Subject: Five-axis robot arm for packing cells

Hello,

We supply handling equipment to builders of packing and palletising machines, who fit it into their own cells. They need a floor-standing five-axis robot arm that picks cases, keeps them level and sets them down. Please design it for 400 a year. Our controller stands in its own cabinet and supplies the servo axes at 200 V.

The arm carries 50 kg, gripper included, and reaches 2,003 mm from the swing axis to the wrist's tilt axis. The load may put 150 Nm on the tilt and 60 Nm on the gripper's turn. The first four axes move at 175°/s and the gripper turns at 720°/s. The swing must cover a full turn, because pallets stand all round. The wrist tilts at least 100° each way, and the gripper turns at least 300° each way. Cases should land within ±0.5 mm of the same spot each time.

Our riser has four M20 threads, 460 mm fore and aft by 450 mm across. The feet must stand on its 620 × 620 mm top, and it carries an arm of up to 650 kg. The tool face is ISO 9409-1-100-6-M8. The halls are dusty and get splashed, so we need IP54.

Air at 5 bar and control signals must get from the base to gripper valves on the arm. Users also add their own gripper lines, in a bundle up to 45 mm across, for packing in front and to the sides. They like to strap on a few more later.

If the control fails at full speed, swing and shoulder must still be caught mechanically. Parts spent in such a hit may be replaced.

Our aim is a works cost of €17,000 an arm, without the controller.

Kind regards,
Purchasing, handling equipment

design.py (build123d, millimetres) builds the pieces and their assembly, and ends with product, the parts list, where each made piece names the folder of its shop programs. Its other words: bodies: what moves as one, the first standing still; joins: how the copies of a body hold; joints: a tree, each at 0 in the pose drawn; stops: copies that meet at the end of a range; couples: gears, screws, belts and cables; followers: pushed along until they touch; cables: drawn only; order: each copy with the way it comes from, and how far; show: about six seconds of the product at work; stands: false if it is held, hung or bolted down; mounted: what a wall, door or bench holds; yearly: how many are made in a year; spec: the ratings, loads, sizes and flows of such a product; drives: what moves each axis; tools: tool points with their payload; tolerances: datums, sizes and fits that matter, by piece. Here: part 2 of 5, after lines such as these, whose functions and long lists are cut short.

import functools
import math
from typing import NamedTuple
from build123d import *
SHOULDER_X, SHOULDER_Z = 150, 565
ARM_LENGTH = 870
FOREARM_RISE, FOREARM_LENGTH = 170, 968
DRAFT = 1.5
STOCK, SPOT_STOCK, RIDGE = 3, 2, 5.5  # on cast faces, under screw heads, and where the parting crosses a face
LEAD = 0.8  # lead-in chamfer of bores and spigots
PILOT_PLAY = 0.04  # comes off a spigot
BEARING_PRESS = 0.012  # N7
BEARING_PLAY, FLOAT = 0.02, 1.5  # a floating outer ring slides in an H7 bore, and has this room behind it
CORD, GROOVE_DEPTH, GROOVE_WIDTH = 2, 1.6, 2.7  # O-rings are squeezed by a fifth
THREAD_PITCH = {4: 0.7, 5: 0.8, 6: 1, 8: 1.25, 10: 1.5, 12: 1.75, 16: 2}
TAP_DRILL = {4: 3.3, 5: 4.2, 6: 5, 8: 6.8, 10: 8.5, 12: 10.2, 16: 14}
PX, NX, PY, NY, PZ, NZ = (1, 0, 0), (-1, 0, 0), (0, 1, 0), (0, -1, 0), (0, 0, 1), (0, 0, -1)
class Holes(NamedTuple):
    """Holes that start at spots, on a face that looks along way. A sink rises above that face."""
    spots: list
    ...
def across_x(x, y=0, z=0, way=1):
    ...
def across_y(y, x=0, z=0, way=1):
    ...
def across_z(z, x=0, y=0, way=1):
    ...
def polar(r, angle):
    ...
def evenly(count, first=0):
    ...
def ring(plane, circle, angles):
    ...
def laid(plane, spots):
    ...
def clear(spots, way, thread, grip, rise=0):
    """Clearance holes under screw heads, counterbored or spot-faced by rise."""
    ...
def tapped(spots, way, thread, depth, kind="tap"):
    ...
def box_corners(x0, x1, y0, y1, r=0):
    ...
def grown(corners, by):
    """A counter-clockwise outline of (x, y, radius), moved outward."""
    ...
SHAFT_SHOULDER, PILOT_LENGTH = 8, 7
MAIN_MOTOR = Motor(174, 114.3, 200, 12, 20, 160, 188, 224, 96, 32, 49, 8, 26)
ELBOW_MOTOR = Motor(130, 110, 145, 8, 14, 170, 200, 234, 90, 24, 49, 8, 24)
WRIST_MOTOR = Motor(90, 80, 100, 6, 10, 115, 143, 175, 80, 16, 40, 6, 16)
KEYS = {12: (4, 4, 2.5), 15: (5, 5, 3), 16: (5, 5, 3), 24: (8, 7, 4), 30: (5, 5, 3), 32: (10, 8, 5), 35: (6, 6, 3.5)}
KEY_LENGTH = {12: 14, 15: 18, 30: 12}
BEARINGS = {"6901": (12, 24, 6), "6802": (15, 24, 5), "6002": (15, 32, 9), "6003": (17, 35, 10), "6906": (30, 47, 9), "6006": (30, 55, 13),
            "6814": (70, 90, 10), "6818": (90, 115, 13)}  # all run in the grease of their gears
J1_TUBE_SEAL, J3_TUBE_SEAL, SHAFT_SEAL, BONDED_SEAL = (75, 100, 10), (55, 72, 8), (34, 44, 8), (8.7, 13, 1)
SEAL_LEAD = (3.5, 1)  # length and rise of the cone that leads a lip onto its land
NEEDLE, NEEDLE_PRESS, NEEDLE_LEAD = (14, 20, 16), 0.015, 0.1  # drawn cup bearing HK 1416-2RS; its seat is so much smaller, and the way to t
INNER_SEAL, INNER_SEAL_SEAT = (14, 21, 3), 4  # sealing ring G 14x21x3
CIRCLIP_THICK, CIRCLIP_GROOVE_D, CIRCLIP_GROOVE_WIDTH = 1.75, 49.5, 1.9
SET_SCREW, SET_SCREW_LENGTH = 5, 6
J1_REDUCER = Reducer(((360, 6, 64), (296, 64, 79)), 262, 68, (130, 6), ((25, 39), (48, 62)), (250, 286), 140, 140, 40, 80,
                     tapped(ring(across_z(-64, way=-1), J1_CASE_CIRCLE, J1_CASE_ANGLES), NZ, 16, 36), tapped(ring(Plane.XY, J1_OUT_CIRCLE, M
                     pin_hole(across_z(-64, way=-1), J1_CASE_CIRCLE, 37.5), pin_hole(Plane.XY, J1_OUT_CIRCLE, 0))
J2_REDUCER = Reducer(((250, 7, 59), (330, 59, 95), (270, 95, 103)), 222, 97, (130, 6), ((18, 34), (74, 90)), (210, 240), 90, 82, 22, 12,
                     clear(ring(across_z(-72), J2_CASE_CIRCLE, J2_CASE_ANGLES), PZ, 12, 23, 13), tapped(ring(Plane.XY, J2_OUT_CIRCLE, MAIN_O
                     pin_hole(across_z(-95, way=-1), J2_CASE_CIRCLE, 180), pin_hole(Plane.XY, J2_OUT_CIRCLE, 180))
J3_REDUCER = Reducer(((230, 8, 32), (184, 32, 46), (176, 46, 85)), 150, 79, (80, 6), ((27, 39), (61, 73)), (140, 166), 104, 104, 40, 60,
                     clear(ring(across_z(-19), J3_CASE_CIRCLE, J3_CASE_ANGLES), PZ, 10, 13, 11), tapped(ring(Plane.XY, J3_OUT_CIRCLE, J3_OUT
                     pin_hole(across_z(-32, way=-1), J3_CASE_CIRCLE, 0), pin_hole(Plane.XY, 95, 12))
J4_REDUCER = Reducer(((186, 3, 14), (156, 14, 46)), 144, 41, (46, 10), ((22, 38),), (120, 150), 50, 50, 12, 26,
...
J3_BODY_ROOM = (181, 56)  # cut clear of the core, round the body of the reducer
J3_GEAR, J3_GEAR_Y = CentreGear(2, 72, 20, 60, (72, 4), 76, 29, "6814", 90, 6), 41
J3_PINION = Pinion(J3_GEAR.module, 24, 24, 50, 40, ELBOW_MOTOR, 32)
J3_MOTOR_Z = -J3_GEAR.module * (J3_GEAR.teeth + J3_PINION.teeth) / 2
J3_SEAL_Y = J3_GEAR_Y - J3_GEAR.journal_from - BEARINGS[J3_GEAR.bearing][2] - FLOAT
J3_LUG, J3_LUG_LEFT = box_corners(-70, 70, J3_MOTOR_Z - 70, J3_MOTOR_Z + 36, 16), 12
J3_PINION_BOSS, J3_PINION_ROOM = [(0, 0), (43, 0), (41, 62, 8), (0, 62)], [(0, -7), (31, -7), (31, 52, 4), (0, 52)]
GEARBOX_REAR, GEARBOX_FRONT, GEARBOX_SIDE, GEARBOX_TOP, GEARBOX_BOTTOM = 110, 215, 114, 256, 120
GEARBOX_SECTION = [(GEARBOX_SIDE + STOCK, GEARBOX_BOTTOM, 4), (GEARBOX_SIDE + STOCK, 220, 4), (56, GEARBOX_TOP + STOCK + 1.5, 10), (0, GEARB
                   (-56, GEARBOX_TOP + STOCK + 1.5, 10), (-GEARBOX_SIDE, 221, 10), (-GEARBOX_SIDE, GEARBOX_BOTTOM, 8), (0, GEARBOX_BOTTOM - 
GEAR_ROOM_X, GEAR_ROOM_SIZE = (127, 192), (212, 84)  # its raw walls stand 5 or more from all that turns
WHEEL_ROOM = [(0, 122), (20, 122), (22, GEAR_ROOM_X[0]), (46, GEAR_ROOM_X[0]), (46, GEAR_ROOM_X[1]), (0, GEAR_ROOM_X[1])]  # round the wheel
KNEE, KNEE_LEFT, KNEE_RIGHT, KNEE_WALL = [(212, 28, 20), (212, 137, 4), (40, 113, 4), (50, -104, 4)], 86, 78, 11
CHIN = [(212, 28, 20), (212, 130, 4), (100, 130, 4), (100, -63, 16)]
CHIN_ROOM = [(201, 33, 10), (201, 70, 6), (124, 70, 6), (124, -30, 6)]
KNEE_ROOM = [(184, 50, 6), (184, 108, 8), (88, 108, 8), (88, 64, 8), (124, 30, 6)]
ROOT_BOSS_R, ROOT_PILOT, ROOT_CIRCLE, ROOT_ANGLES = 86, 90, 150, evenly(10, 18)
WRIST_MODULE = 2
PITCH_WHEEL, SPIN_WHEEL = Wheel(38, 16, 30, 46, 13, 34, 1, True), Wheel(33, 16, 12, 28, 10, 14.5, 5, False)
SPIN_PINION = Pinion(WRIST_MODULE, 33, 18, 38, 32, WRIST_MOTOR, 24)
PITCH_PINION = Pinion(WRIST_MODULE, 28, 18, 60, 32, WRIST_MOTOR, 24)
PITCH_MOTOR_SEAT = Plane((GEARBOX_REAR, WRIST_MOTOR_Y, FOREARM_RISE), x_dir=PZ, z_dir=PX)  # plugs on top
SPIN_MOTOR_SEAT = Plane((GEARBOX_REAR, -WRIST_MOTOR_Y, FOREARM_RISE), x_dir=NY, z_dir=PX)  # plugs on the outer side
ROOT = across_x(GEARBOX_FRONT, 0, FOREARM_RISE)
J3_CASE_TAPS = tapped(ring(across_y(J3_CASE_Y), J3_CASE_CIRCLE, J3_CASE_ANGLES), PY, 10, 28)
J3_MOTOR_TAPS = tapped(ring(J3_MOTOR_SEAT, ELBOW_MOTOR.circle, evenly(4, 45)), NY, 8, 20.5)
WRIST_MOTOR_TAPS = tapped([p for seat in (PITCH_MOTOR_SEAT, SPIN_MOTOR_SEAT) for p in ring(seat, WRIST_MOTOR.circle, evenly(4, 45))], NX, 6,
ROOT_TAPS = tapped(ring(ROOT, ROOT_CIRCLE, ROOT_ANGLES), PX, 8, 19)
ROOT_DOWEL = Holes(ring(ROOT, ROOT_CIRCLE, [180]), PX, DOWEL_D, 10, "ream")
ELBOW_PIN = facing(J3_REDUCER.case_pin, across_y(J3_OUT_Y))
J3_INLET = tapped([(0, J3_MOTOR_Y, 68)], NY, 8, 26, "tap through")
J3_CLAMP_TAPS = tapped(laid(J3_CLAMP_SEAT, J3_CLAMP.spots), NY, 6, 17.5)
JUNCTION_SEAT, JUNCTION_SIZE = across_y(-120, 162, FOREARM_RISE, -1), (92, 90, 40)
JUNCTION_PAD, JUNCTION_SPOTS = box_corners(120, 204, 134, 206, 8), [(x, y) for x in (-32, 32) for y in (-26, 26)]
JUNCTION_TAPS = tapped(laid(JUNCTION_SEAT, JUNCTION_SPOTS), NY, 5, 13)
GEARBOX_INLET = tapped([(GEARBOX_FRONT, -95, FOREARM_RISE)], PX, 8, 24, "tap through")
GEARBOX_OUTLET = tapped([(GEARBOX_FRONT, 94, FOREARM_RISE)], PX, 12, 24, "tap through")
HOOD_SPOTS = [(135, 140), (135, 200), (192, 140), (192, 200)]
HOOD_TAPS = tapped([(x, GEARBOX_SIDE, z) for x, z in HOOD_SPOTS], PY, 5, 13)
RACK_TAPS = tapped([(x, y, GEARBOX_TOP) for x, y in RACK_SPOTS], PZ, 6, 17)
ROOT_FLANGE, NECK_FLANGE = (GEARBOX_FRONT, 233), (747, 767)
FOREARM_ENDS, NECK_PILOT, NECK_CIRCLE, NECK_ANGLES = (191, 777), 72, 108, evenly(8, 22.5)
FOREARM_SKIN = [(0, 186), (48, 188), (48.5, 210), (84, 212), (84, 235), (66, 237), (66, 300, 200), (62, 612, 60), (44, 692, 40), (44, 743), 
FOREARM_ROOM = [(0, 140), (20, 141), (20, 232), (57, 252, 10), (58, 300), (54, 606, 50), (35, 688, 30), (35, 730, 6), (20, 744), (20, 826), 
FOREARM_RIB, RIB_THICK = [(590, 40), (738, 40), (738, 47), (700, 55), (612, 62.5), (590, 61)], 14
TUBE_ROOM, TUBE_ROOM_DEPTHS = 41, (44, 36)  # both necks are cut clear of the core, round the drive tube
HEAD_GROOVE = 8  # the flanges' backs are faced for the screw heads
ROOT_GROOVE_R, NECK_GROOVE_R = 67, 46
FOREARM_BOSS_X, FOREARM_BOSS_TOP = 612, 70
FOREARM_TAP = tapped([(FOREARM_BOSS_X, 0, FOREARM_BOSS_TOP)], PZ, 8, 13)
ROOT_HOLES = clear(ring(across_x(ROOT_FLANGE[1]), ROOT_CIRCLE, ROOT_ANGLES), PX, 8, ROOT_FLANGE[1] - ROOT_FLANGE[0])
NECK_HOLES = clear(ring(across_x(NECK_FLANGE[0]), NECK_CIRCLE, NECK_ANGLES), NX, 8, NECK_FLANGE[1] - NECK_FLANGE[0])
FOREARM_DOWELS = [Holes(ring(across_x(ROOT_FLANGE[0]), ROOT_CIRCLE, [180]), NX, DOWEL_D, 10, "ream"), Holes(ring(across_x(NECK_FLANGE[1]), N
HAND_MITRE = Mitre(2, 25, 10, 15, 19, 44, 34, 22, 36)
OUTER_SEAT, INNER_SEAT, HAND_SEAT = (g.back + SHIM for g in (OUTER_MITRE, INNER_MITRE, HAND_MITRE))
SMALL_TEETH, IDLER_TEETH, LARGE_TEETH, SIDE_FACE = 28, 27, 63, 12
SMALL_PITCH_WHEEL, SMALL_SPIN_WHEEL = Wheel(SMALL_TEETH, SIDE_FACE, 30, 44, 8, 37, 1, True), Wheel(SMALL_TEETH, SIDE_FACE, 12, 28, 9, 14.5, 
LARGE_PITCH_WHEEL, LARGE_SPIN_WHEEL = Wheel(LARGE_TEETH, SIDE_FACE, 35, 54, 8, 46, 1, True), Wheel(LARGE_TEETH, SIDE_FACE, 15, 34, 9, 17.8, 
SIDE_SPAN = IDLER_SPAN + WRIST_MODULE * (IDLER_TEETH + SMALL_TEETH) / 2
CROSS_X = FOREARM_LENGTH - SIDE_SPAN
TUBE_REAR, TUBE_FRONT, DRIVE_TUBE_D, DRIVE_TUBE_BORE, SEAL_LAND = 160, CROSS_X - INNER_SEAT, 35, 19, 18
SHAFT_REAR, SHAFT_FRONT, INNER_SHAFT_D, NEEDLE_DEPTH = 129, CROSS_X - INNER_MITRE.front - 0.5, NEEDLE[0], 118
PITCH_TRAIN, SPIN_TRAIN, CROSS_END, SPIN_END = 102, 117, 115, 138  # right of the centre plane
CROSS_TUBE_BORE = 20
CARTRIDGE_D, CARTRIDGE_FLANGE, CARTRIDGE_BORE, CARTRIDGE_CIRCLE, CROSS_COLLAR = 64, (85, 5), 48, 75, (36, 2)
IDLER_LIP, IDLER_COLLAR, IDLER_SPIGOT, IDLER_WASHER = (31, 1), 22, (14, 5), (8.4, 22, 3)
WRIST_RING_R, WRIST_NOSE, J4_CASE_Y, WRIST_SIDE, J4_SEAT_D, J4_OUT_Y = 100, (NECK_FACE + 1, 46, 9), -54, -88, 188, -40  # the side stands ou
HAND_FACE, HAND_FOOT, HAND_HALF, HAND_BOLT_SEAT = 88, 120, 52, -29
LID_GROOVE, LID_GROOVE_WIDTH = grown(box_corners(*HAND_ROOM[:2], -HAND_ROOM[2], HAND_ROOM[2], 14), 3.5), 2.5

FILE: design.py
# ---- Elbow hood: its x runs up the sloping top edge, from the front corner of that edge
HOOD_THICK, HOOD_SLOPE, HOOD_CORNER, HOOD_LENGTH, HOOD_ROOF, HOOD_BEND_R = 4, 19, (104, 248), 182, 94, 4
HOOD_PLANE = Plane((HOOD_CORNER[0], GEARBOX_SIDE, HOOD_CORNER[1]), x_dir=(-math.cos(math.radians(HOOD_SLOPE)), 0, math.sin(math.radians(HOOD_SLOPE))), z_dir=PY)
HOOD_SIDE = [(-82, 232, 20), (-22, 124, 12), (208, 124, 6), (208, 214, 6), (122, 214, 0)]
# The elbow conduit ends in a swivel flange on the hood, and a gripper's lines go on under the hood's roof to the rack.
INLET_AT, INLET_WINDOW, INLET_THICK, INLET_RISE, INLET_TILT, INLET_TURN = (105, -53), 80, 4, 7, 30, 120
INLET_PLATE, INLET_SPOTS = [(45, 45, 44), (-45, 45, 8), (-45, -45, 44), (45, -45, 8)], [(37, -37), (-37, 37)]

# ---- Dress pack on the lower arm
BAR_Y, BAR_THICK, BAR_WIDTH, BAR_SLOPE, BAR_ENDS = 265, 8, 40, 13, (-20, 272)
BAR_PLANE = Plane((BAR_SPOTS[0][0], BAR_Y, BAR_SPOTS[0][1]), x_dir=(-math.cos(math.radians(BAR_SLOPE)), 0, -math.sin(math.radians(BAR_SLOPE))), z_dir=PY)
FOOT_SPOTS = [tuple(BAR_PLANE.to_local_coords(Vector(x, BAR_Y, z)))[:2] for x, z in BAR_SPOTS]
BAR_FOOT = box_corners(-14, 51, -15, 15)
SLEEVE_AT, SLEEVE_R, SLEEVE_LENGTH, SLEEVE_FLAT, HOSE_D, HOSE_BORE, HOSE_PITCH, HOSE_WALL = 242, 54, 110, 48, 62, 52, 18, 1.5
SLEEVE_ANGLE, SLEEVE_SCREWS = 130, (-14, 14)  # from the bar's length
SLEEVE_SPOTS = [(SLEEVE_AT + x, y) for x, y in (polar(along, SLEEVE_ANGLE) for along in SLEEVE_SCREWS)]
SLEEVE_SKIN = [(38, -SLEEVE_LENGTH / 2), (SLEEVE_R, -28, 30), (SLEEVE_R, 28, 30), (38, SLEEVE_LENGTH / 2)]
SLEEVE_TAPS = tapped([(SLEEVE_FLAT, 0, z) for z in SLEEVE_SCREWS], PX, 6, SLEEVE_FLAT - HOSE_D / 2, "tap through")
HOSE_WAY = [(-33, 301, 258), (53, 274, 330), (112, 244, 414), (158, 208, 513), (176, 200, 620), (182, 236, 705), (160, 264, 790)]
GUIDE_THICK, GUIDE_R, GUIDE_BAND, GUIDE_BAND_ANGLES = 5, 116, 54, (32, 130)
HOLDER_FOOT, HOLDER_LENGTH, HOLDER_SPAN = 38, 44, 78
HOLDER_TAPS = tapped([(s * HOLDER_SPAN / 2, HOLDER_FOOT, HOLDER_LENGTH / 2) for s in (1, -1)], PY, 6, 19)
# On the hose guide, from the J3 axis: the conduit runs under a saddle into its holder, and from there hangs free in a loop that ends on the hood.
HOLDER_AT, HOLDER_ANGLE = (103, -3), 146
SADDLE_AT, SADDLE_ANGLE, SADDLE_R, SADDLE_LENGTH = (118, -20), 122, 42, 115
GUIDE_TUBE_D, GUIDE_TUBE_WALL, GUIDE_TUBE_Z = 50, 2, (-420, 205)

# ---- Dress pack on the elbow casing
RACK_THICK, RACK_BEND_R, RAMP_ANGLE, TAB_ANGLE = 5, 6, 30, 103
RACK_X, RACK_Y, RAMP_Y, TAB_Y, RAMP_LENGTH, TAB_LENGTH = (122, 202), (-80, 56), (-80, 56), (-70, 4), 165, 104
POST_AT, POST_D, POST_LENGTH = (116, -66), 28, 30
CLAMP_RING = (148, 70, 32)  # outside, bore, width
CLAMP_RING_FLAT, CLAMP_RING_TURN = 71, -72
MANIFOLD_Y, MANIFOLD_FROM, MANIFOLD_FLAT, MANIFOLD_SPOTS = 22, 26, 34, (53.5, 122)
MANIFOLD_R, MANIFOLD_GROOVES = 36, (5, 3, (21, 43, 64, 85, 107))  # width, depth and places
MANIFOLD_BLANK = [(30, 0), (MANIFOLD_R, 6), (MANIFOLD_R, 136), (30, 146), (18, 146), (18, 160)]
ROD_AT, ROD_D, ROD_LENGTH = (86, -22), 25, 196
HANGER_R, HANGER_REACH, HANGER_THICK, HANGER_EYE, HANGER_HALF = 26, 80, 24, 52, 37  # each eye takes the whole bundle, as the conduit does
HANGERS = [(70, 180), (180, 125)]  # along the rod, and turned about it
VALVE_SIZE = (50, 88, 34)


# ---- Sketches and features


def outline(corners, plane=Plane.XY):
    """A polygon of (x, y) or (x, y, radius)."""
    with BuildSketch(plane) as sketch:
        Polygon(*[c[:2] for c in corners], align=None)
        for c in corners:
            if len(c) > 2 and c[2]:
                fillet(sketch.vertices().sort_by_distance((c[0], c[1], 0))[0], c[2])
    return sketch.sketch


def disc(d, plane=Plane.XY):
    with BuildSketch(plane) as sketch:
        Circle(d / 2)
    return sketch.sketch


def loop(small, large, plane=Plane.XY, span=SIDE_SPAN):
    """Two circles and their tangents; the large one is at the origin, the small one toward -x."""
    angle = 90 + math.degrees(math.asin((large - small) / span))
    (a, b), (c, d) = polar(large, angle), polar(small, angle)
    with BuildSketch(plane) as sketch:
        with BuildLine():
            ThreePointArc((a, -b), (large, 0), (a, b))
            Line((a, b), (c - span, d))
            ThreePointArc((c - span, d), (-small - span, 0), (c - span, -d))
            Line((c - span, -d), (a, -b))
        make_face()
    return sketch.sketch


def wrist_side(inset, plane=Plane.XY):
    """The wrist's ring, and tangents from it to a square nose."""
    (x, half, corner), r = WRIST_NOSE, WRIST_RING_R - inset
    nose = [(x + inset, half - inset), (x + inset, inset - half)]
    a, b = polar(r, math.degrees(math.atan2(*nose[0][::-1]) - math.acos(r / math.hypot(*nose[0]))))
    with BuildSketch(plane) as sketch:
        with BuildLine():
            ThreePointArc((a, -b), (r, 0), (a, b))
            Polyline((a, b), *nose, (a, -b))
        make_face()
        fillet(sketch.vertices().group_by(Axis.X)[0], corner)
    return sketch.sketch


def turn(corners, plane=Plane.XY, mode=Mode.ADD):
    """Revolves an outline of (radius, height) about the plane's normal."""
    revolve(outline(corners, Plane(plane.origin, plane.x_dir, -plane.y_dir)), Axis(plane.origin, plane.z_dir), mode=mode)


def turned(corners, plane=Plane.XY):
    with BuildPart() as part:
        turn(corners, plane)
    return part.part


def tube(bore_d, d, z0, z1):
    return [(bore_d / 2, z0), (d / 2, z0), (d / 2, z1), (bore_d / 2, z1)]


def stepped(steps, lead=0.5):
    """The outside of a turned piece from steps of (diameter, from, to), with its edges broken."""
    out = []
    for k, (d, z0, z1) in enumerate(steps):
        r, c = d / 2, min(lead, (z1 - z0) / 3)
        below, above = (steps[k - 1][0] / 2 if k else 0), (steps[k + 1][0] / 2 if k + 1 < len(steps) else 0)
        out += [(r - c, z0), (r, z0 + c)] if r - below > 2 * c else [(r, z0)]
        out += [(r, z1 - c), (r - c, z1)] if r - above > 2 * c else [(r, z1)]
    return out


def bored(steps, lead=0.5):
    """The inside of a turned piece from steps of (diameter, from, to), with lead-ins at its mouths."""
    out = [corner for d, z0, z1 in steps for corner in ((d / 2, z0), (d / 2, z1))]
    (r0, z0), (r1, z1) = out[0], out[-1]
    first = [(r0 + lead, z0), (r0, z0 + lead)] if r0 else [out[0]]
    last = [(r1, z1 - lead), (r1 + lead, z1)] if r1 else [out[-1]]
    return first + out[1:-1] + last


def lathe(outside, inside=None):
    turn(outside + (inside[::-1] if inside else [(0, outside[-1][1]), (0, outside[0][1])]))


def drafted(sketch, way, height, edge=0, angle=DRAFT):
    """A sketch drawn out of the parting, with draft and a rounded far edge."""
    along = Axis((0, 0, 0), way)
    with BuildPart() as part:
        extrude(sketch, height, way)
        ends = part.faces().sort_by(along)
        draft(ends[1:-1], Plane(ends[0].center(), z_dir=way), angle)
        if edge:
            fillet(part.faces().sort_by(along)[-1].edges(), edge)
    return part.part


def wedge(sketch, way, height, back, edge=0, angle=DRAFT):
    """A sketch drawn out of the parting to both sides."""
    with BuildPart() as part:
        add([drafted(sketch, way, height, edge, angle), drafted(sketch, tuple(-Vector(way)), back, edge, angle)])
    return part.part


def blend(shape, radius):
    """Adds a shape to a casting, with a fillet where the two meet."""
    add(shape)
    fillet(edges(Select.NEW), radius)


def bore(plane, d, depth, lead=LEAD, above=0):
    """A round seat sunk into a face; above clears the stock over it."""
    turn([(0, -depth), (d / 2, -depth)] + ([(d / 2, -lead), (d / 2 + lead, 0)] if lead else [(d / 2, above)]) + [(0, above)], plane, Mode.SUBTRACT)


def face_off(sketch, way, height=12):
    """Takes the stock off a cast face."""
    extrude(sketch, height, way, mode=Mode.SUBTRACT)


def hole_outline(holes):
    r, depth = holes.d / 2, holes.depth
    mouth = [(holes.sink[0] / 2, 0), (holes.sink[0] / 2, holes.sink[1] + 0.01), (0, holes.sink[1] + 0.01)] if holes.sink else [(0, 0)]
    if "through" in holes.kind:
        return [(0, -depth - 1), (r, -depth - 1), (r, 0)] + mouth
    if holes.kind == "tap":
        core, thread = TAP_DRILL[holes.d] / 2, depth - 2 * THREAD_PITCH[holes.d]
        return [(0, -depth - 0.36 * core), (core, -depth), (core, -thread), (r, -thread), (r, 0)] + mouth
    return [(0, -depth - 0.36 * r), (r, -depth), (r, 0)] + mouth


def seats(holes, lift=0):
    return [Location(Plane(Vector(spot) + Vector(holes.way) * lift, z_dir=holes.way)) for spot in holes.spots]


def drill(*patterns):
    for holes in patterns:
        tool = turned(hole_outline(holes))
        with Locations(*seats(holes)):
            add(tool, mode=Mode.SUBTRACT)


def o_ring_groove(pilot, z, plane=Plane.XY):
    turn(tube(pilot - 2 * GROOVE_DEPTH, pilot + 1, z - GROOVE_WIDTH / 2, z + GROOVE_WIDTH / 2), plane, Mode.SUBTRACT)


def bearing_seat(size):
    """Diameter and depth of the bore that an outer ring is pressed into."""
    return BEARINGS[size][1] - BEARING_PRESS, BEARINGS[size][2]


def floating_seat(size):
    """Diameter and depth of the bore in which an outer ring slides."""
    return BEARINGS[size][1] + BEARING_PLAY, BEARINGS[size][2] + FLOAT


def face_groove(inner, outer):
    """An O-ring's groove between two outlines on z = 0."""
    extrude(outer - inner, GROOVE_DEPTH, PZ, mode=Mode.SUBTRACT)


def seal_groove(corners, plane=Plane.XY):
    """An O-ring's groove along an outline, from the plane along its normal."""
    inner, outer = (outline(grown(corners, side * LID_GROOVE_WIDTH / 2), plane) for side in (-1, 1))
    extrude(outer - inner, GROOVE_DEPTH, plane.z_dir, mode=Mode.SUBTRACT)


def keyway_top(d):
    return d / 2 - KEYS[d][2] + KEYS[d][1] + 0.3


def hub_keyway(d, z0, z1):
    extrude(outline(box_corners(0, keyway_top(d), -KEYS[d][0] / 2, KEYS[d][0] / 2), across_z(z0)), z1 - z0, PZ, mode=Mode.SUBTRACT)


def key_outline(d, z, length):
    with BuildSketch(across_x(d / 2 - KEYS[d][2], 0, z)) as sketch:
        SlotOverall(length, KEYS[d][0])
    return sketch.sketch


def shaft_keyways(keys):
    for d, z in keys:
        extrude(key_outline(d, z, KEY_LENGTH[d]), KEYS[d][1], PX, mode=Mode.SUBTRACT)


def flank(module, teeth, radius, backlash):
    """Half the angle that a 20 degree involute tooth takes at that radius."""
    base, involute = module * teeth / 2 * math.cos(math.radians(20)), lambda a: math.tan(a) - a
    return math.degrees((math.pi * module / 2 - backlash) / (module * teeth) + involute(math.radians(20)) - involute(math.acos(min(base / radius, 1))))


# The spur gears run at up to 15 m/s, so a gear shop hones their flanks after hardening. The hone takes what the quench has grown and warped.
BACKLASH, MITRE_BACKLASH = 0.04, 0.03  # off each tooth: of a spur gear in modules, of a mitre gear in mm


def gear(module, teeth, plane=Plane.XY, backlash=BACKLASH, gap=0):
    """Involute teeth, the first on +x; with a gap, the hollow that they plug into."""
    root, tip = module * (teeth / 2 - 1.25) + 4 * gap, module * (teeth / 2 + 1) + gap
    radii = [root + (tip - root) * k / 5 for k in range(6)]
    half = [flank(module, teeth, r, backlash * module) for r in radii]
    with BuildSketch(plane) as sketch:
        with BuildLine():
            for a in evenly(teeth):
                Spline(*[polar(r, a - h) for r, h in zip(radii, half)])
                ThreePointArc(polar(tip, a - half[-1]), polar(tip, a), polar(tip, a + half[-1]))
                Spline(*[polar(r, a + h) for r, h in zip(radii[::-1], half[::-1])])
                ThreePointArc(polar(root, a + half[0]), polar(root, a + 180 / teeth), polar(root, a + 360 / teeth - half[0]))
        make_face()
    return sketch.sketch


def meshed(teeth, toward, mate_teeth, mate_turned=0):
    """How far a pinion is turned to mesh with a gear that has a tooth at the angle mate_turned; it stands at the angle toward."""
    return toward + 180 + 180 / teeth + (toward - mate_turned) * mate_teeth / teeth


# ---- Base


@functools.cache
def base_casting():
    parting = across_z(BASE_PARTING)
    with BuildPart() as part:
        add(drafted(outline(BASE_PLAN, parting), PZ, BASE_TOP - BASE_PARTING, 12, BASE_DRAFT))
        blend(turned(BASE_DOME), 10)
        for x, y in POSTS:
            blend(turned([(0, BASE_CEILING + 1), (POST_R, BASE_CEILING + 1), (POST_R - 3, POST_TOP + STOCK, 3), (0, POST_TOP + STOCK)], across_z(0, x, y)), 6)
        add(turned([(0, BASE_TOP - 4), (ZERO_BOSS_R, BASE_TOP - 4), (ZERO_BOSS_R - 1, ZERO_BOSS_TOP, 2), (0, ZERO_BOSS_TOP)], across_z(0, *polar(ZERO_BOSS, ZERO_ANGLES[1]))))
        for x in RIB_X:
            blend(drafted(outline(box_corners(x - RIB_WIDTH / 2, x + RIB_WIDTH / 2, -RIB_SIDE, RIB_SIDE, 14), parting), PZ, RIB_TOP - BASE_PARTING, 6, BASE_DRAFT), 6)
        for foot in FEET:
            blend(drafted(outline(foot, parting), PZ, FOOT_TOP - BASE_PARTING, 4, 3), 6)
        add([drafted(outline(foot, parting), NZ, BASE_PARTING + STOCK, 0, 3) for foot in FEET])
        add(drafted(outline(box_corners(PANEL_X - 8.5, PANEL_X + 60, -PANEL_PAD[0], PANEL_PAD[0], 8), parting), PZ, PANEL_PAD[1] - BASE_PARTING, 0, BASE_DRAFT))
    return part.part


@functools.cache
def base_core():
    room = outline(grown(BASE_PLAN, -BASE_WALL), across_z(BASE_PARTING))
    with BuildPart() as part:
        add([drafted(room, PZ, BASE_CEILING - BASE_PARTING, 6, BASE_DRAFT), drafted(room, NZ, 45, 0, 3)])
        turn(tube(BOTTOM_OPENING, 2 * BOTTOM_OPENING, *LEDGE_Z), across_z(0, BOTTOM_SEAT.origin.X), Mode.SUBTRACT)
        fillet([edge for face in faces(Select.LAST).filter_by(Plane.XY) if face.inner_wires() for edge in face.outer_wire().edges()], 4)
        turn(BASE_VAULT)
        add(drafted(outline(grown(BASE_CLAMP.corners, 6), BASE_CLAMP_SEAT.offset(-22)), NZ, 22, 0, 5), mode=Mode.SUBTRACT)
        extrude(outline(box_corners(-WINDOW[0] / 2, WINDOW[0] / 2, -WINDOW[1] / 2, WINDOW[1] / 2, 10), PANEL.offset(12)), 50, PX)
    return part.part


def make_base():
    with BuildPart() as part:
        add(base_casting())
        add(base_core(), mode=Mode.SUBTRACT)
        face_off(outline(box_corners(-400, 400, -400, 400)), NZ)
        face_off(disc(2 * BASE_SEAT_R + 4, across_z(BASE_SEAT)), PZ)
        face_off(outline(box_corners(-400, 400, -400, 400), across_z(POST_TOP)), PZ)
        face_off(outline(box_corners(-PANEL_PAD[0] - 1, PANEL_PAD[0] + 1, -PANEL_Z - 1, PANEL_Z), PANEL), NX, 9)
        bore(across_z(BASE_SEAT), J1_REDUCER.spigot[0], J1_REDUCER.spigot[1] + 1)
        bore(across_z(BASE_UNDERSIDE, way=-1), J1_TUBE.flange + 4, 0, 0, STOCK + 1)
        bore(across_z(BASE_UNDERSIDE, way=-1), J1_TUBE.pilot, BASE_SEAT - BASE_UNDERSIDE)
        bore(BOTTOM_SEAT, BOTTOM_D + 4, 0, 0, BOTTOM_SEAT.origin.Z)
        turn(tube(BOTTOM_GROOVE - LID_GROOVE_WIDTH, BOTTOM_GROOVE + LID_GROOVE_WIDTH, -GROOVE_DEPTH, 0), BOTTOM_SEAT, Mode.SUBTRACT)
        seal_groove(PANEL_GROOVE, PANEL.offset(-GROOVE_DEPTH))
        drill(FLOOR_HOLES, BASE_HOLES, BOTTOM_TAPS, J1_TUBE_TAPS, EYE_TAPS, PANEL_TAPS, BASE_PIN, BASE_ZERO, BASE_CLAMP_TAPS, *FORK_TAPS)
    return part.part


def tube_outside(t):
    steps = stepped([(t.flange, -t.flange_thick, 0), (t.pilot - PILOT_PLAY, 0, t.pilot_length), (t.d, t.pilot_length, t.end)], 1)
    return steps[:-2] + [(t.d / 2, t.end - SEAL_LEAD[0]), (t.d / 2 - SEAL_LEAD[1], t.end)]


def tube_inside(t):
    return bored([(t.bore, -t.flange_thick, t.end)], 1.5)


def tube_holes(t):
    return clear(ring(across_z(-t.flange_thick), t.circle, evenly(4, 45)), NZ, t.screw, t.flange_thick)


def axis_tube(t):
    with BuildPart() as part:
        lathe(tube_outside(t), tube_inside(t))
        o_ring_groove(t.pilot, t.pilot_length / 2)
        drill(tube_holes(t))
    return part.part


def make_cable_tube():
    return axis_tube(J1_TUBE)


def make_elbow_tube():
    return axis_tube(J3_TUBE)


PANEL_OUTLINE = box_corners(-PANEL_SIZE[0] / 2, PANEL_SIZE[0] / 2, -PANEL_SIZE[1] / 2, PANEL_SIZE[1] / 2, 6)
PANEL_CUTS = [box_corners(x - w / 2, x + w / 2, -h / 2, h / 2, 2) for x, (w, h) in [(x, SOCKET_CUT) for x in SOCKET_X] + [(BATTERY_X, (BATTERY_CUT, BATTERY_CUT))]]
AIR_HOLES = Holes(laid(PANEL_FACE, [AIR_SPOT]), PZ, AIR_HOLE, PANEL_THICK)


def make_connector_plate():
    with BuildPart() as part:
        extrude(outline(PANEL_OUTLINE), PANEL_THICK, PZ)
        for cut in PANEL_CUTS:
            extrude(outline(cut), PANEL_THICK, PZ, mode=Mode.SUBTRACT)
        drill(PANEL_HOLES, AIR_HOLES, SOCKET_TAPS, BATTERY_TAPS, EARTH_TAP)
    return part.part

def make_bottom_plate():
    with BuildPart() as part:
        extrude(disc(BOTTOM_D), BOTTOM_THICK, PZ)
        drill(BOTTOM_HOLES)
    return part.part


def make_stop_bridge():
    with BuildPart() as part:
        extrude(outline(BRIDGE), SWING_THICK, PZ)
        extrude(disc(2 * BRIDGE_OUTER_R), SWING_THICK, PZ, mode=Mode.INTERSECT)
        extrude(disc(2 * BRIDGE_INNER_R), SWING_THICK, PZ, mode=Mode.SUBTRACT)
        drill(BRIDGE_HOLES, PIVOT_TAP)
    return part.part


def make_stop_yoke():
    with BuildPart() as part:
        extrude(outline(YOKE), SWING_THICK, PZ)
    return part.part


LEVER_HOLE = Holes([(0, 0, SWING_THICK)], PZ, SWING_SPACER[1] + SWING_PLAY, SWING_THICK)


def make_stop_lever():
    with BuildPart() as part:
        extrude(loop(SWING_TIP_R, SWING_BOSS_R, span=SWING_LENGTH), SWING_THICK, PZ)
        drill(LEVER_HOLE)
    return part.part


# ---- Turret


@functools.cache
def turret_casting():
    with BuildPart() as shoulder:
        add(drafted(outline(PEDESTAL, Plane.XZ), NY, PEDESTAL_DEPTH, 8, 3))
        blend(turned(CUP, across_y(0, SHOULDER_X, SHOULDER_Z, -1)), 10)
    with BuildPart() as stop:
        add(wedge(outline(STOP_PAD, Plane.XZ), NY, STOP_PAD_RIGHT, STOP_PAD_LEFT, 3))
        extrude(outline(STOP_PAD_BEVEL, Plane.YZ), STOP_PAD[1][0], PX, mode=Mode.SUBTRACT)
    with BuildPart() as side:
        turn(DRUM_PAD_SKIN)
        add(drafted(outline(DRUM_PAD, Plane.XZ.offset(-DRUM_PAD_Y)), PY, DRUM_PAD_Y), mode=Mode.INTERSECT)
    with BuildPart() as part:
        turn(TURRET_DRUM)
        add(wedge(outline(box_corners(-250, 250, TURRET_SEAT - RIDGE, 400), Plane.XZ), NY, 210, 210, angle=1.1), mode=Mode.INTERSECT)
        add(wedge(outline(LUG, Plane.XZ), NY, LUG_RIGHT, LUG_LEFT))
        add(drafted(outline(SIDE_PAD, Plane.XZ), PY, SIDE_PAD_Y + STOCK))
        add([stop.part, side.part])
        add(wedge(outline(DOG_LUG, Plane.XZ), NY, DOG_LUG_HALF, DOG_LUG_HALF, 3))
        add(drafted(outline(J1_CLAMP_PAD, Plane.XZ), PY, J1_CLAMP_PAD_Y))
        add(shoulder.part)
    return part.part


@functools.cache
def turret_cores():
    with BuildPart() as table:
        turn(TURRET_ROOM)
        turn(PINION_ROOM, across_z(0, J1_MOTOR_X, J1_MOTOR_Y))
    return [table.part, turned(CUP_ROOM, across_y(0, SHOULDER_X, SHOULDER_Z, -1))]


def make_turret():
    underside = across_z(TURRET_SEAT, way=-1)
    with BuildPart() as part:
        add(turret_casting())
        add(turret_cores(), mode=Mode.SUBTRACT)
        face_off(disc(2 * TURRET_LAND_R + 2, underside), NZ)
        face_off(outline(box_corners(DOG_LUG[0][0], DOG_LUG[1][0] + 1, -DOG_LUG_HALF - 1, DOG_LUG_HALF + 1), underside), NZ)
        bore(underside, J1_REDUCER.case[1][0], J1_PILOT_DEPTH)
        bore(across_z(GEAR_BEARING_Z, way=-1), *floating_seat(J1_GEAR.bearing))
        bore(across_z(J1_SEAL_Z, way=-1), J1_TUBE_SEAL[1], J1_TUBE_SEAL[2] + 1)
        extrude(disc(GLAND_SPIGOT[0], across_z(J1_SEAL_Z)), J1_CLAMP_PAD[2][1] - J1_SEAL_Z, PZ, mode=Mode.SUBTRACT)
        face_off(outline(box_corners(-30, 30, 20, J1_CLAMP_PAD_Y + 2), across_z(DECK)), PZ)
        face_off(outline(box_corners(LUG[0][0] - 1, LUG[1][0] + 1, -LUG_RIGHT - 1, LUG_LEFT + 1), across_z(DECK)), PZ)
        bore(across_z(DECK, J1_MOTOR_X, J1_MOTOR_Y), MAIN_MOTOR.pilot, 10)
        face_off(disc(2 * CUP[2][0], SHOULDER), PY, STOCK + 1)
        bore(SHOULDER, J2_REDUCER.case[2][0], J2_RECESS)
        bore(across_y(J2_MOTOR_Y, SHOULDER_X, SHOULDER_Z, -1), J2_SEAT_D, 0, 0, STOCK + 1)
        bore(across_y(J2_MOTOR_Y, SHOULDER_X, SHOULDER_Z, -1), MAIN_MOTOR.pilot, -J2_MOTOR_Y)
        face_off(outline(SIDE_PAD, Plane.XZ.offset(-SIDE_PAD_Y)), PY)
        bore(across_x(*STOP_TAP.spots[0]), BUFFER_SEAT_D, 0, 0, FRONT_SEAT_RISE)
        bore(Plane(REAR_STOP_AT), BUFFER_SEAT_D, 0, 0, REAR_SEAT_RISE)
        drill(TURRET_HOLES, TURRET_TAPS, *TURRET_PINS, J1_MOTOR_TAPS, J2_MOTOR_TAPS, J2_CASE_TAPS, SIDE_TAPS, STOP_TAP, REAR_STOP_TAP, DOG_TAP, J1_CLAMP_TAPS, J1_INLET, J1_VENT, J2_INLET)
    return part.part


DOG_STEPS = [(DOG_COLLAR[0], 0, DOG_COLLAR[1]), (DOG_D, DOG_COLLAR[1], DOG_LENGTH)]
DOG_HOLE = clear([(0, 0, DOG_LENGTH - DOG_SCREW - 1)], PZ, DOG_SCREW, DOG_LENGTH - DOG_SCREW - 1, DOG_SCREW + 1)
DOG_BORES = [(DOG_HOLE.d, 0, DOG_HOLE.depth), (DOG_HOLE.sink[0], DOG_HOLE.depth, DOG_LENGTH)]


def make_stop_dog():
    with BuildPart() as part:
        lathe(stepped(DOG_STEPS), bored(DOG_BORES))
    return part.part


STOP_POST_STEPS = [(BUFFER_D, 0, REAR_STOP_LENGTH)]
STOP_POST_TAP = tapped([(0, 0, REAR_STOP_LENGTH)], PZ, BUFFER_STUD[0], REAR_STOP_LENGTH, "tap through")
STOP_POST_HOLE = Holes([(BUFFER_D / 2, 0, REAR_STOP_LENGTH / 2)], PX, 8, 12, "blind")  # for a hook spanner


def make_stop_post():
    with BuildPart() as part:
        lathe(stepped(STOP_POST_STEPS))
        drill(STOP_POST_TAP, STOP_POST_HOLE)
    return part.part


def gear_steps(g):
    journal, _, width = BEARINGS[g.bearing]
    return [(g.module * (g.teeth + 2), 0, g.face), (g.collar, g.face, g.journal_from), (journal, g.journal_from, g.journal_from + width)]


def gear_bores(g):
    return [(g.recess[0], 0, g.recess[1]), (g.bore, g.recess[1], gear_steps(g)[-1][2])]


def gear_holes(g):
    return clear(ring(across_z(g.face - g.screw - 1), g.circle, evenly(6)), PZ, g.screw, g.face - g.screw - 1, g.screw + 1)


def centre_gear(g):
    with BuildPart() as part:
        extrude(gear(g.module, g.teeth), g.face, PZ)
        lathe(stepped(gear_steps(g))[4:])
        turn(bored(gear_bores(g)) + [(0, gear_steps(g)[-1][2]), (0, 0)], mode=Mode.SUBTRACT)
        drill(gear_holes(g))
    return part.part


def make_centre_gear():
    return centre_gear(J1_GEAR)


def make_elbow_gear():
    return centre_gear(J3_GEAR)


def pinion_seat(p):
    return p.motor.shaft_end - SHAFT_SHOULDER + 1


def pinion_bores(p):
    return [(p.motor.shaft, 0, pinion_seat(p)), (p.recess, pinion_seat(p), p.length)]


def pinion(p):
    with BuildPart() as part:
        extrude(gear(p.module, p.teeth, across_z(p.length - p.face)), p.face, PZ)
        lathe(stepped([(p.hub, 0, p.length - p.face + 2)]))
        turn(bored(pinion_bores(p)) + [(0, p.length), (0, 0)], mode=Mode.SUBTRACT)
        hub_keyway(p.motor.shaft, 0, pinion_seat(p))
    return part.part


def make_j1_pinion():
    return pinion(J1_PINION)


def make_j2_input_gear():
    return pinion(J2_PINION)


def make_j3_input_gear():
    return pinion(J3_PINION)


def make_pitch_pinion():
    return pinion(PITCH_PINION)


def make_spin_pinion():
    return pinion(SPIN_PINION)


def make_cable_plate():
    with BuildPart() as part:
        extrude(outline(grown(COVER, COVER_RIM)), GUIDE_PLATE_THICK, PZ)
        extrude(outline(HOLDER_TAB), GUIDE_PLATE_THICK, PZ)
        drill(COVER_TAPS, GUIDE_PLATE_HOLES, LOWER_HOLDER_HOLES, GROMMET_HOLES)
    return part.part


@functools.cache
def cable_cover_casting():
    with BuildPart() as part:
        add(drafted(outline(grown(COVER, COVER_RIM), across_z(STOCK)), NZ, STOCK + COVER_RIM_THICK + SPOT_STOCK, 1.5, 3))
        blend(drafted(outline(COVER, across_z(STOCK)), NZ, STOCK + COVER_HEIGHT, 13, 4), 3)
    return part.part


@functools.cache
def cable_cover_core():
    room = outline(grown(COVER, -COVER_WALL), across_z(STOCK))
    with BuildPart() as part:
        add([drafted(room, NZ, STOCK + COVER_HEIGHT - COVER_WALL, 8, 4), drafted(room, PZ, 25, 0, 4)])
        for x, y in COVER_FACE_SPOTS:
            turn(COVER_BOSS, across_z(0, x, y), Mode.SUBTRACT)
    return part.part


def make_cable_cover():
    with BuildPart() as part:
        add(cable_cover_casting())
        add(cable_cover_core(), mode=Mode.SUBTRACT)
        face_off(outline(grown(COVER, COVER_RIM + 2)), PZ)
        drill(COVER_HOLES, COVER_FACE_HOLES)
    return part.part


# ---- Lower arm


def arm_section(z, half, inner, outer):
    """Widest at the parting, with a chamfer at each long edge."""
    lean = math.tan(math.radians(2))
    low, high = ARM_PARTING - (ARM_PARTING - inner) * 0.62, ARM_PARTING + (outer - ARM_PARTING) * 0.55
    side = [(half - 26, inner, 8), (half - lean * (ARM_PARTING - low), low, 4), (half, ARM_PARTING, 0), (half - lean * (high - ARM_PARTING), high, 3), (half - 30, outer, 10)]
    return outline(side + [(-x, y, r) for x, y, r in reversed(side)], across_z(z))


def arm_room_section(z, half, inner, outer):
    bevel = (outer - inner) * 0.36
    side = [(half - 24, inner, 5), (half, inner + bevel, 5), (half, outer - bevel, 5), (half - 26, outer, 5)]
    return outline(side + [(-x, y, r) for x, y, r in reversed(side)], across_z(z))


@functools.cache
def arm_casting():
    parting = Plane.XZ.offset(-ARM_PARTING)
    with BuildPart() as part:
        loft([arm_section(*row) for row in ARM_ROWS])
        turn(LOWER_HUB, across_y(0))
        turn(UPPER_HUB, across_y(0, 0, ARM_LENGTH))
        blend(drafted(outline(BAR_PAD, parting), PY, BAR_PAD_Y + STOCK - ARM_PARTING), 6)
        at_stop = Rot(0, -J2_RANGE[1] - J2_OVERRUN, 0) * Pos(STOP_LUG_X - SHOULDER_X, 0, STOP_Z - SHOULDER_Z)
        loft([at_stop * outline(box_corners(x, thick, -half, half, 6), Plane.XZ.offset(-y)) for y, x, thick, half in STOP_LUG_ROWS], ruled=True)
        for x in CLAMP_STATIONS:
            side = Plane(CLAMP_SEAT.from_local_coords((x, ARM_PARTING - CLAMP_AT[1])), x_dir=CLAMP_SEAT.z_dir, z_dir=PY)
            add(wedge(outline(box_corners(-75, STOCK + 2, -18, 18, 6), side), PY, *CLAMP_PAD, 3))
    return part.part


@functools.cache
def arm_cores():
    with BuildPart() as way:
        turn(LOWER_POCKET, across_y(0))
        add(drafted(outline(box_corners(POCKET_RIB[0], 150, -POCKET_RIB[1] / 2, POCKET_RIB[1] / 2, 7), Plane.XZ.offset(-LOWER_FLOOR)), PY, POCKET_RIB[2] - LOWER_FLOOR, 3, 2), mode=Mode.SUBTRACT)
        boss = ARM_CLAMP_SEAT.origin.Y - LOWER_FLOOR
        add(drafted(outline(grown(ARM_CLAMP_BOSS, 1), ARM_CLAMP_SEAT.offset(-boss)), PY, boss, 0, 3), mode=Mode.SUBTRACT)
        loft([arm_room_section(*row) for row in ARM_ROOM_ROWS])
        turn(UPPER_POCKET, across_y(0, 0, ARM_LENGTH))
    return [way.part, turned(LOWER_SKIRT, across_y(0))]


def make_lower_arm():
    with BuildPart() as part:
        add(arm_casting())
        add(arm_cores(), mode=Mode.SUBTRACT)
        bore(across_y(J2_OUT_Y, way=-1), LOWER_SEAT_D, 0, 0, STOCK + 1)
        bore(across_y(J2_OUT_Y, way=-1), J2_REDUCER.spigot[0], J2_REDUCER.spigot[1] + 1)
        face_off(disc(206, across_y(J3_OUT_Y, 0, ARM_LENGTH)), NY)
        bore(across_y(J3_OUT_Y, 0, ARM_LENGTH, -1), J3_REDUCER.spigot[0], J3_REDUCER.spigot[1] + 1)
        bore(across_y(UPPER_FLOOR, 0, ARM_LENGTH), J3_TUBE.flange + 4, 0, 0, STOCK + 1)
        bore(across_y(UPPER_FLOOR, 0, ARM_LENGTH), J3_TUBE.pilot, UPPER_FLOOR - J3_OUT_Y)
        face_off(disc(208, across_y(UPPER_RIM, 0, ARM_LENGTH)), PY)
        face_off(outline(BAR_PAD, Plane.XZ.offset(-BAR_PAD_Y)), PY)
        face_off(outline(box_corners(CLAMP_STATIONS[0] - 20, CLAMP_STATIONS[1] + 20, -60, 60), CLAMP_SEAT), CLAMP_SEAT.z_dir)
        drill(LOWER_HOLES, UPPER_HOLES, *ARM_PINS, *ARM_ZEROS, J2_OUTLET, J3_TUBE_TAPS, ARM_CLAMP_TAP, BAR_TAPS, CLAMP_TAPS, RIM_TAPS)
    return part.part


# ---- Elbow casing


@functools.cache
def elbow_casting():
    with BuildPart() as gearbox:
        extrude(outline(GEARBOX_SECTION, Plane.YZ.offset(GEARBOX_REAR - 10)), 130, PX)
        extrude(disc(2 * ROOT_BOSS_R, ROOT.offset(-26)), 40, PX)
        add(wedge(outline(box_corners(GEARBOX_REAR - 6, GEARBOX_FRONT + 6, 60, 290), Plane.XZ), NY, 125, 125), mode=Mode.INTERSECT)
    with BuildPart() as part:
        turn(ELBOW_DRUM, across_y(0))
        blend(drafted(outline(CHIN, Plane.XZ), NY, KNEE_RIGHT), 5)
        add(drafted(outline(KNEE, Plane.XZ), PY, KNEE_LEFT))
        add(gearbox.part)
        add(drafted(outline(JUNCTION_PAD, Plane.XZ.offset(GEARBOX_SIDE - 1)), NY, -JUNCTION_SEAT.origin.Y + STOCK + 1 - GEARBOX_SIDE, 0, 3))
        add(wedge(outline(J3_LUG, Plane.XZ), NY, STOCK - J3_MOTOR_Y, J3_LUG_LEFT, 2))
        turn(J3_PINION_BOSS, across_y(0, 0, J3_MOTOR_Z))
    return part.part


@functools.cache
def elbow_cores():
    with BuildPart() as gears:
        extrude(outline(box_corners(-GEAR_ROOM_SIZE[0] / 2, GEAR_ROOM_SIZE[0] / 2, FOREARM_RISE - GEAR_ROOM_SIZE[1] / 2, FOREARM_RISE + GEAR_ROOM_SIZE[1] / 2, 40), Plane.YZ.offset(GEAR_ROOM_X[0])), GEAR_ROOM_X[1] - GEAR_ROOM_X[0], PX)
        turn(WHEEL_ROOM, across_x(0, 0, FOREARM_RISE))
        turn([(0, -40), (ROOT_PILOT / 2 - STOCK, -40), (ROOT_PILOT / 2 - STOCK, 70), (0, 72)], ROOT)
    with BuildPart() as knee:
        add(wedge(outline(CHIN_ROOM, Plane.XZ), NY, KNEE_RIGHT + 45, KNEE_LEFT - KNEE_WALL))
        add(drafted(outline(KNEE_ROOM, Plane.XZ.offset(-KNEE_WALL)), PY, KNEE_LEFT - 2 * KNEE_WALL - 1, 4))
    with BuildPart() as drum:
        turn(DRUM_ROOM, across_y(0))
        turn(J3_PINION_ROOM, across_y(0, 0, J3_MOTOR_Z))
    return [gears.part, knee.part, drum.part]


def make_elbow_casing():
    with BuildPart() as part:
        add(elbow_casting())
        add(elbow_cores(), mode=Mode.SUBTRACT)
        face_off(disc(236, across_y(J3_CASE_Y)), PY, STOCK + 1)
        bore(across_y(J3_CASE_Y), J3_REDUCER.case[1][0], 15)
        bore(across_y(J3_CASE_Y), *J3_BODY_ROOM, 0)
        face_off(disc(2 * J3_MOTOR_PAD_R + 2, across_y(J3_MOTOR_Y)), NY, STOCK + 1)
        face_off(outline(grown(J3_LUG, 1), Plane.XZ.offset(-J3_MOTOR_Y)), NY, STOCK + 1)
        bore(across_y(J3_MOTOR_Y, 0, J3_MOTOR_Z, -1), ELBOW_MOTOR.pilot, 10)
        bore(across_y(DRUM_ROOM[2][1]), floating_seat(J3_GEAR.bearing)[0], DRUM_ROOM[2][1] - J3_SEAL_Y)
        bore(across_y(J3_SEAL_Y), J3_TUBE_SEAL[1], J3_TUBE_SEAL[2] + 1)
        face_off(outline(grown(JUNCTION_PAD, 1), Plane.XZ.offset(-JUNCTION_SEAT.origin.Y)), NY)
        face_off(outline(box_corners(-130, 130, 60, 290), Plane.YZ.offset(GEARBOX_FRONT)), PX)
        bore(ROOT, ROOT_PILOT, 25)
        face_off(outline(box_corners(-130, 130, GEARBOX_BOTTOM + 2, 290), Plane.YZ.offset(GEARBOX_REAR)), NX, 22)
        for seat in (PITCH_MOTOR_SEAT, SPIN_MOTOR_SEAT):
            bore(across_x(*seat.origin, way=-1), WRIST_MOTOR.pilot, 18)
        face_off(outline(box_corners(GEARBOX_REAR - 10, GEARBOX_FRONT + 10, 110, 240), Plane.XZ.offset(-GEARBOX_SIDE)), PY)
        face_off(outline(box_corners(GEARBOX_REAR - 10, GEARBOX_FRONT + 10, -80, 80), across_z(GEARBOX_TOP)), PZ)
        drill(J3_CASE_TAPS, ELBOW_PIN, J3_MOTOR_TAPS, J3_CLAMP_TAPS, JUNCTION_TAPS, WRIST_MOTOR_TAPS, ROOT_TAPS, ROOT_DOWEL, J3_INLET, GEARBOX_INLET, GEARBOX_OUTLET, HOOD_TAPS, RACK_TAPS)
    return part.part

def on_hood(x, z):
    return tuple(HOOD_PLANE.to_local_coords(Vector(x, GEARBOX_SIDE, z)))[:2]


HOOD_OUTLINE = [(0, 0, 0), (HOOD_LENGTH, 0, 0)] + [(*on_hood(x, z), r) for x, z, r in HOOD_SIDE]
HOOD_FACE = across_z(HOOD_THICK)
HOOD_HOLES = clear(laid(HOOD_FACE, [on_hood(*spot) for spot in HOOD_SPOTS]), PZ, 5, HOOD_THICK)
INLET_SEAT = across_z(HOOD_THICK, *INLET_AT)
INLET_TAPS, HOOD_WINDOW = tapped(laid(INLET_SEAT, INLET_SPOTS), PZ, 5, HOOD_THICK, "tap through"), Holes([tuple(INLET_SEAT.origin)], PZ, INLET_WINDOW, HOOD_THICK)


def make_elbow_hood():
    bend = Axis((0, 0, -HOOD_BEND_R), PX)
    with BuildPart() as part:
        extrude(outline(HOOD_OUTLINE), HOOD_THICK, PZ)
        revolve(outline(box_corners(0, HOOD_LENGTH, 0, HOOD_THICK), Plane.XZ), bend.reverse(), 90)
        roof = [(0, -HOOD_BEND_R, 0), (0, -HOOD_BEND_R - HOOD_ROOF, 8), (HOOD_LENGTH, -HOOD_BEND_R - HOOD_ROOF, 8), (HOOD_LENGTH, -HOOD_BEND_R, 0)]
        extrude(outline(roof, Plane.XZ.offset(-HOOD_BEND_R)), HOOD_THICK, PY)
        drill(HOOD_HOLES, HOOD_WINDOW, INLET_TAPS)
    return part.part


# ---- Forearm and its shafts


@functools.cache
def forearm_casting():
    with BuildPart() as part:
        turn(FOREARM_SKIN, across_x(0))
        for angle in evenly(4):
            rib = Plane((0, 0, 0), x_dir=PX, z_dir=(0, *polar(1, angle)))
            (x0, r0), (x1, _), *crest = FOREARM_RIB
            loft([outline([(-RIB_THICK / 2 - 3, r0), (RIB_THICK / 2 + 3, r0), (RIB_THICK / 2, r), (-RIB_THICK / 2, r)], Plane((x, 0, 0), x_dir=-rib.y_dir, z_dir=NX)) for x, r in crest], ruled=True)
        turn([(0, 50), (14, 50), (12, FOREARM_BOSS_TOP, 2), (0, FOREARM_BOSS_TOP)], across_z(0, FOREARM_BOSS_X))
    return part.part


@functools.cache
def forearm_core():
    return turned(FOREARM_ROOM, across_x(0))


# Each end from the outside in: end face, way, spigot, flange face, flange back, radius of the groove behind it
FOREARM_SEATS = [(FOREARM_ENDS[0], -1, ROOT_PILOT, *ROOT_FLANGE, ROOT_GROOVE_R), (FOREARM_ENDS[1], 1, NECK_PILOT, *NECK_FLANGE[::-1], NECK_GROOVE_R)]
# Each shaft is located by the bearing behind its mitre gear. Its other bearing floats, and a wave washer presses it.
JOURNAL, SMALL_JOURNAL, WIDE, NARROW = BEARINGS["6906"][0], BEARINGS["6901"][0], BEARINGS["6906"][2], BEARINGS["6901"][2]
TUBE_SHOULDERS = FOREARM_ENDS[0] + WIDE, CROSS_X - OUTER_SEAT - WIDE
FOREARM_BORES = [floating_seat("6906"), (bearing_seat("6906")[0], FOREARM_ENDS[1] - TUBE_SHOULDERS[1])]
SEAL_DEPTHS = [abs(end - shoulder) + 5 + SHAFT_SEAL[2] for end, shoulder in zip(FOREARM_ENDS, TUBE_SHOULDERS)]
# Warm aluminium lets go of a pressed ring, so a retaining ring keeps the tube's locating bearing against its shoulder
CIRCLIP_FLANK = across_x(TUBE_SHOULDERS[1] + WIDE + CIRCLIP_THICK, way=-1)


def make_forearm():
    with BuildPart() as part:
        add(forearm_casting())
        add(forearm_core(), mode=Mode.SUBTRACT)
        for (end, way, pilot, front, back, groove), (d, depth), seal_depth, neck in zip(FOREARM_SEATS, FOREARM_BORES, SEAL_DEPTHS, TUBE_ROOM_DEPTHS):
            plane, r = across_x(end, way=way), (pilot - PILOT_PLAY) / 2
            turn([(0, 0), (r - LEAD, 0), (r, -LEAD), (r, -abs(end - front)), (95, -abs(end - front)), (95, 10), (0, 10)], plane, Mode.SUBTRACT)
            turn(tube(2 * groove, 190, -abs(end - back) - HEAD_GROOVE, -abs(end - back)), plane, Mode.SUBTRACT)
            o_ring_groove(pilot, -abs(end - front) / 2, plane)
            bore(plane, d, depth)
            bore(plane.offset(-depth), SHAFT_SEAL[1], seal_depth - depth, LEAD / 2)
            bore(plane, TUBE_ROOM, neck, 0)
        extrude(disc(CIRCLIP_GROOVE_D, CIRCLIP_FLANK), CIRCLIP_GROOVE_WIDTH, NX, mode=Mode.SUBTRACT)
        drill(ROOT_HOLES, NECK_HOLES, FOREARM_TAP, *FOREARM_DOWELS)
    return part.part


def inner_steps(start, first, last, end):
    """A shaft in its tube, whose bearings lie against first and last."""
    return [(SMALL_JOURNAL, start, first), (INNER_SHAFT_D, first, last), (SMALL_JOURNAL, last, end)]


def in_line(start, *steps):
    """Steps of (diameter, from, to), out of diameters and where each ends."""
    return [(d, z0, z1) for (d, z1), z0 in zip(steps, [start] + [end for _, end in steps])]


(FIXED_D, FIXED_DEPTH), (FLOATING_D, FLOATING_DEPTH) = bearing_seat("6901"), floating_seat("6901")
# Shafts run along z: steps outside, steps inside, keys as (seat, place)
SEAL_LANDS = [(SHAFT_SEAL[0], TUBE_SHOULDERS[0], TUBE_SHOULDERS[0] + SEAL_LAND), (SHAFT_SEAL[0], TUBE_SHOULDERS[1] - SEAL_LAND, TUBE_SHOULDERS[1])]  # plunge-ground, within the hard skin
DRIVE_TUBE_STEPS = [(JOURNAL, TUBE_REAR, TUBE_SHOULDERS[0]), SEAL_LANDS[0], (DRIVE_TUBE_D, SEAL_LANDS[0][2], SEAL_LANDS[1][1]), SEAL_LANDS[1], (JOURNAL, TUBE_SHOULDERS[1], TUBE_FRONT)]
DRIVE_TUBE_OUTSIDE = stepped(DRIVE_TUBE_STEPS)
for shoulder_z, inward in zip(TUBE_SHOULDERS, (1, -1)):
    edge_at = DRIVE_TUBE_OUTSIDE.index((JOURNAL / 2, shoulder_z)) + (1 if inward > 0 else -2)
    DRIVE_TUBE_OUTSIDE[edge_at:edge_at + 2] = [(SHAFT_SEAL[0] / 2 - SEAL_LEAD[1], shoulder_z), (SHAFT_SEAL[0] / 2, shoulder_z + inward * SEAL_LEAD[0])][::inward]
OUTER_KEY, INNER_KEY, SPIN_KEY = 45, 23, 127  # from the mitres' apex
TUBE_ENDS = [(TUBE_REAR, -1, FLOATING_D, FLOATING_DEPTH), (TUBE_FRONT, 1, FIXED_D, FIXED_DEPTH)]  # where, the way it looks, and its ball bearing's seat


def tube_end(end, way, d, depth):
    """From one end of the drive tube inward: ball bearing, seal, the way to the needle bearing, and its seat."""
    steps = [(d, depth), (INNER_SEAL[1], depth + INNER_SEAL_SEAT), (NEEDLE[1] + NEEDLE_LEAD, NEEDLE_DEPTH - NEEDLE[2]), (NEEDLE[1] - NEEDLE_PRESS, NEEDLE_DEPTH)]
    return [(d, *sorted((end - way * a, end - way * b))) for d, a, b in in_line(0, *steps)]


DRIVE_TUBE_BORES = tube_end(*TUBE_ENDS[0]) + [(DRIVE_TUBE_BORE, TUBE_REAR + NEEDLE_DEPTH, TUBE_FRONT - NEEDLE_DEPTH)] + tube_end(*TUBE_ENDS[1])[::-1]
DRIVE_TUBE_KEYS = [(JOURNAL, 178), (JOURNAL, CROSS_X - OUTER_KEY)]
INNER_SHAFT_STEPS = inner_steps(SHAFT_REAR, TUBE_REAR + NARROW, TUBE_FRONT - NARROW, SHAFT_FRONT)
INNER_SHAFT_KEYS = [(SMALL_JOURNAL, 147), (SMALL_JOURNAL, CROSS_X - INNER_KEY)]
INNER_SHAFT_TAP = tapped([(0, 0, SHAFT_FRONT)], PZ, 4, 11)
CROSS_BEARING = OUTER_SEAT + CROSS_COLLAR[1]
CROSS_TUBE_STEPS = [(JOURNAL, INNER_SEAT, OUTER_SEAT), (CROSS_COLLAR[0], OUTER_SEAT, CROSS_BEARING), (JOURNAL, CROSS_BEARING, CROSS_END)]
CROSS_TUBE_BORES = in_line(INNER_SEAT, (FIXED_D, INNER_SEAT + FIXED_DEPTH), (CROSS_TUBE_BORE, CROSS_END - FLOATING_DEPTH), (FLOATING_D, CROSS_END))
CROSS_TUBE_KEYS = [(JOURNAL, OUTER_KEY), (JOURNAL, 100)]
CROSS_SHAFT_STEPS = inner_steps(CROSS_X - SHAFT_FRONT, INNER_SEAT + NARROW, CROSS_END - NARROW, SPIN_END)
CROSS_SHAFT_KEYS = [(SMALL_JOURNAL, INNER_KEY), (SMALL_JOURNAL, SPIN_KEY)]
CROSS_SHAFT_TAP = tapped([(0, 0, CROSS_X - SHAFT_FRONT)], NZ, 4, 11)
SPIN_SHOULDER = J4_OUT_Y + J4_REDUCER.spigot[1]
SPIN_SHAFT_STEPS = [(HAND_MITRE.bore, -SPIN_END, SPIN_SHOULDER), (18, SPIN_SHOULDER, HAND_MITRE.front), (HAND_MITRE.bore, HAND_MITRE.front, HAND_FACE + BEARINGS["6002"][2])]
SPIN_SHAFT_KEYS = [(HAND_MITRE.bore, -SPIN_KEY), (HAND_MITRE.bore, 31)]


def shaft(outside, keys, bores=None, taps=()):
    with BuildPart() as part:
        lathe(outside, bores and bored(bores, 0.3))
        shaft_keyways(keys)
        drill(*taps)
    return part.part


def make_drive_tube():
    return shaft(DRIVE_TUBE_OUTSIDE, DRIVE_TUBE_KEYS, DRIVE_TUBE_BORES)


def make_inner_shaft():
    return shaft(stepped(INNER_SHAFT_STEPS, 0.3), INNER_SHAFT_KEYS, taps=[INNER_SHAFT_TAP])


def make_cross_tube():
    return shaft(stepped(CROSS_TUBE_STEPS), CROSS_TUBE_KEYS, CROSS_TUBE_BORES)


def make_cross_shaft():
    return shaft(stepped(CROSS_SHAFT_STEPS, 0.3), CROSS_SHAFT_KEYS, taps=[CROSS_SHAFT_TAP])


def make_spin_shaft():
    return shaft(stepped(SPIN_SHAFT_STEPS), SPIN_SHAFT_KEYS)


def wheel_steps(w):
    steps = [(WRIST_MODULE * (w.teeth + 2), 0, w.face), (w.hub, w.face, w.face + w.hub_length)]
    return steps + [(w.collar, steps[1][2], steps[1][2] + w.collar_length)] if w.collar_on_hub else [(w.collar, -w.collar_length, 0)] + steps


def wheel_tap(w):
    return tapped([(0, w.hub / 2, w.face + w.hub_length / 2)], PY, SET_SCREW, (w.hub - w.bore) / 2, "tap through")


def wheel(w):
    steps = wheel_steps(w)
    z0, z1 = steps[0][1], steps[-1][2]
    with BuildPart() as part:
        extrude(gear(WRIST_MODULE, w.teeth), w.face, PZ)
        lathe(stepped([(min(d, w.hub + 4), a, b) for d, a, b in steps], 0.3))
        turn(bored([(w.bore, z0, z1)], 0.3) + [(0, z1), (0, z0)], mode=Mode.SUBTRACT)
        hub_keyway(w.bore, z0, z1)
        drill(wheel_tap(w))
    return part.part


def make_pitch_gear():
    return wheel(PITCH_WHEEL)


def make_spin_gear():
    return wheel(SPIN_WHEEL)


def make_small_pitch_gear():
    return wheel(SMALL_PITCH_WHEEL)


def make_large_pitch_gear():
    return wheel(LARGE_PITCH_WHEEL)


def make_small_spin_gear():
    return wheel(SMALL_SPIN_WHEEL)


def make_large_spin_gear():
    return wheel(LARGE_SPIN_WHEEL)


IDLER_BORES = [(IDLER_LIP[0], 0, IDLER_LIP[1]), (bearing_seat("6003")[0], IDLER_LIP[1], SIDE_FACE)]
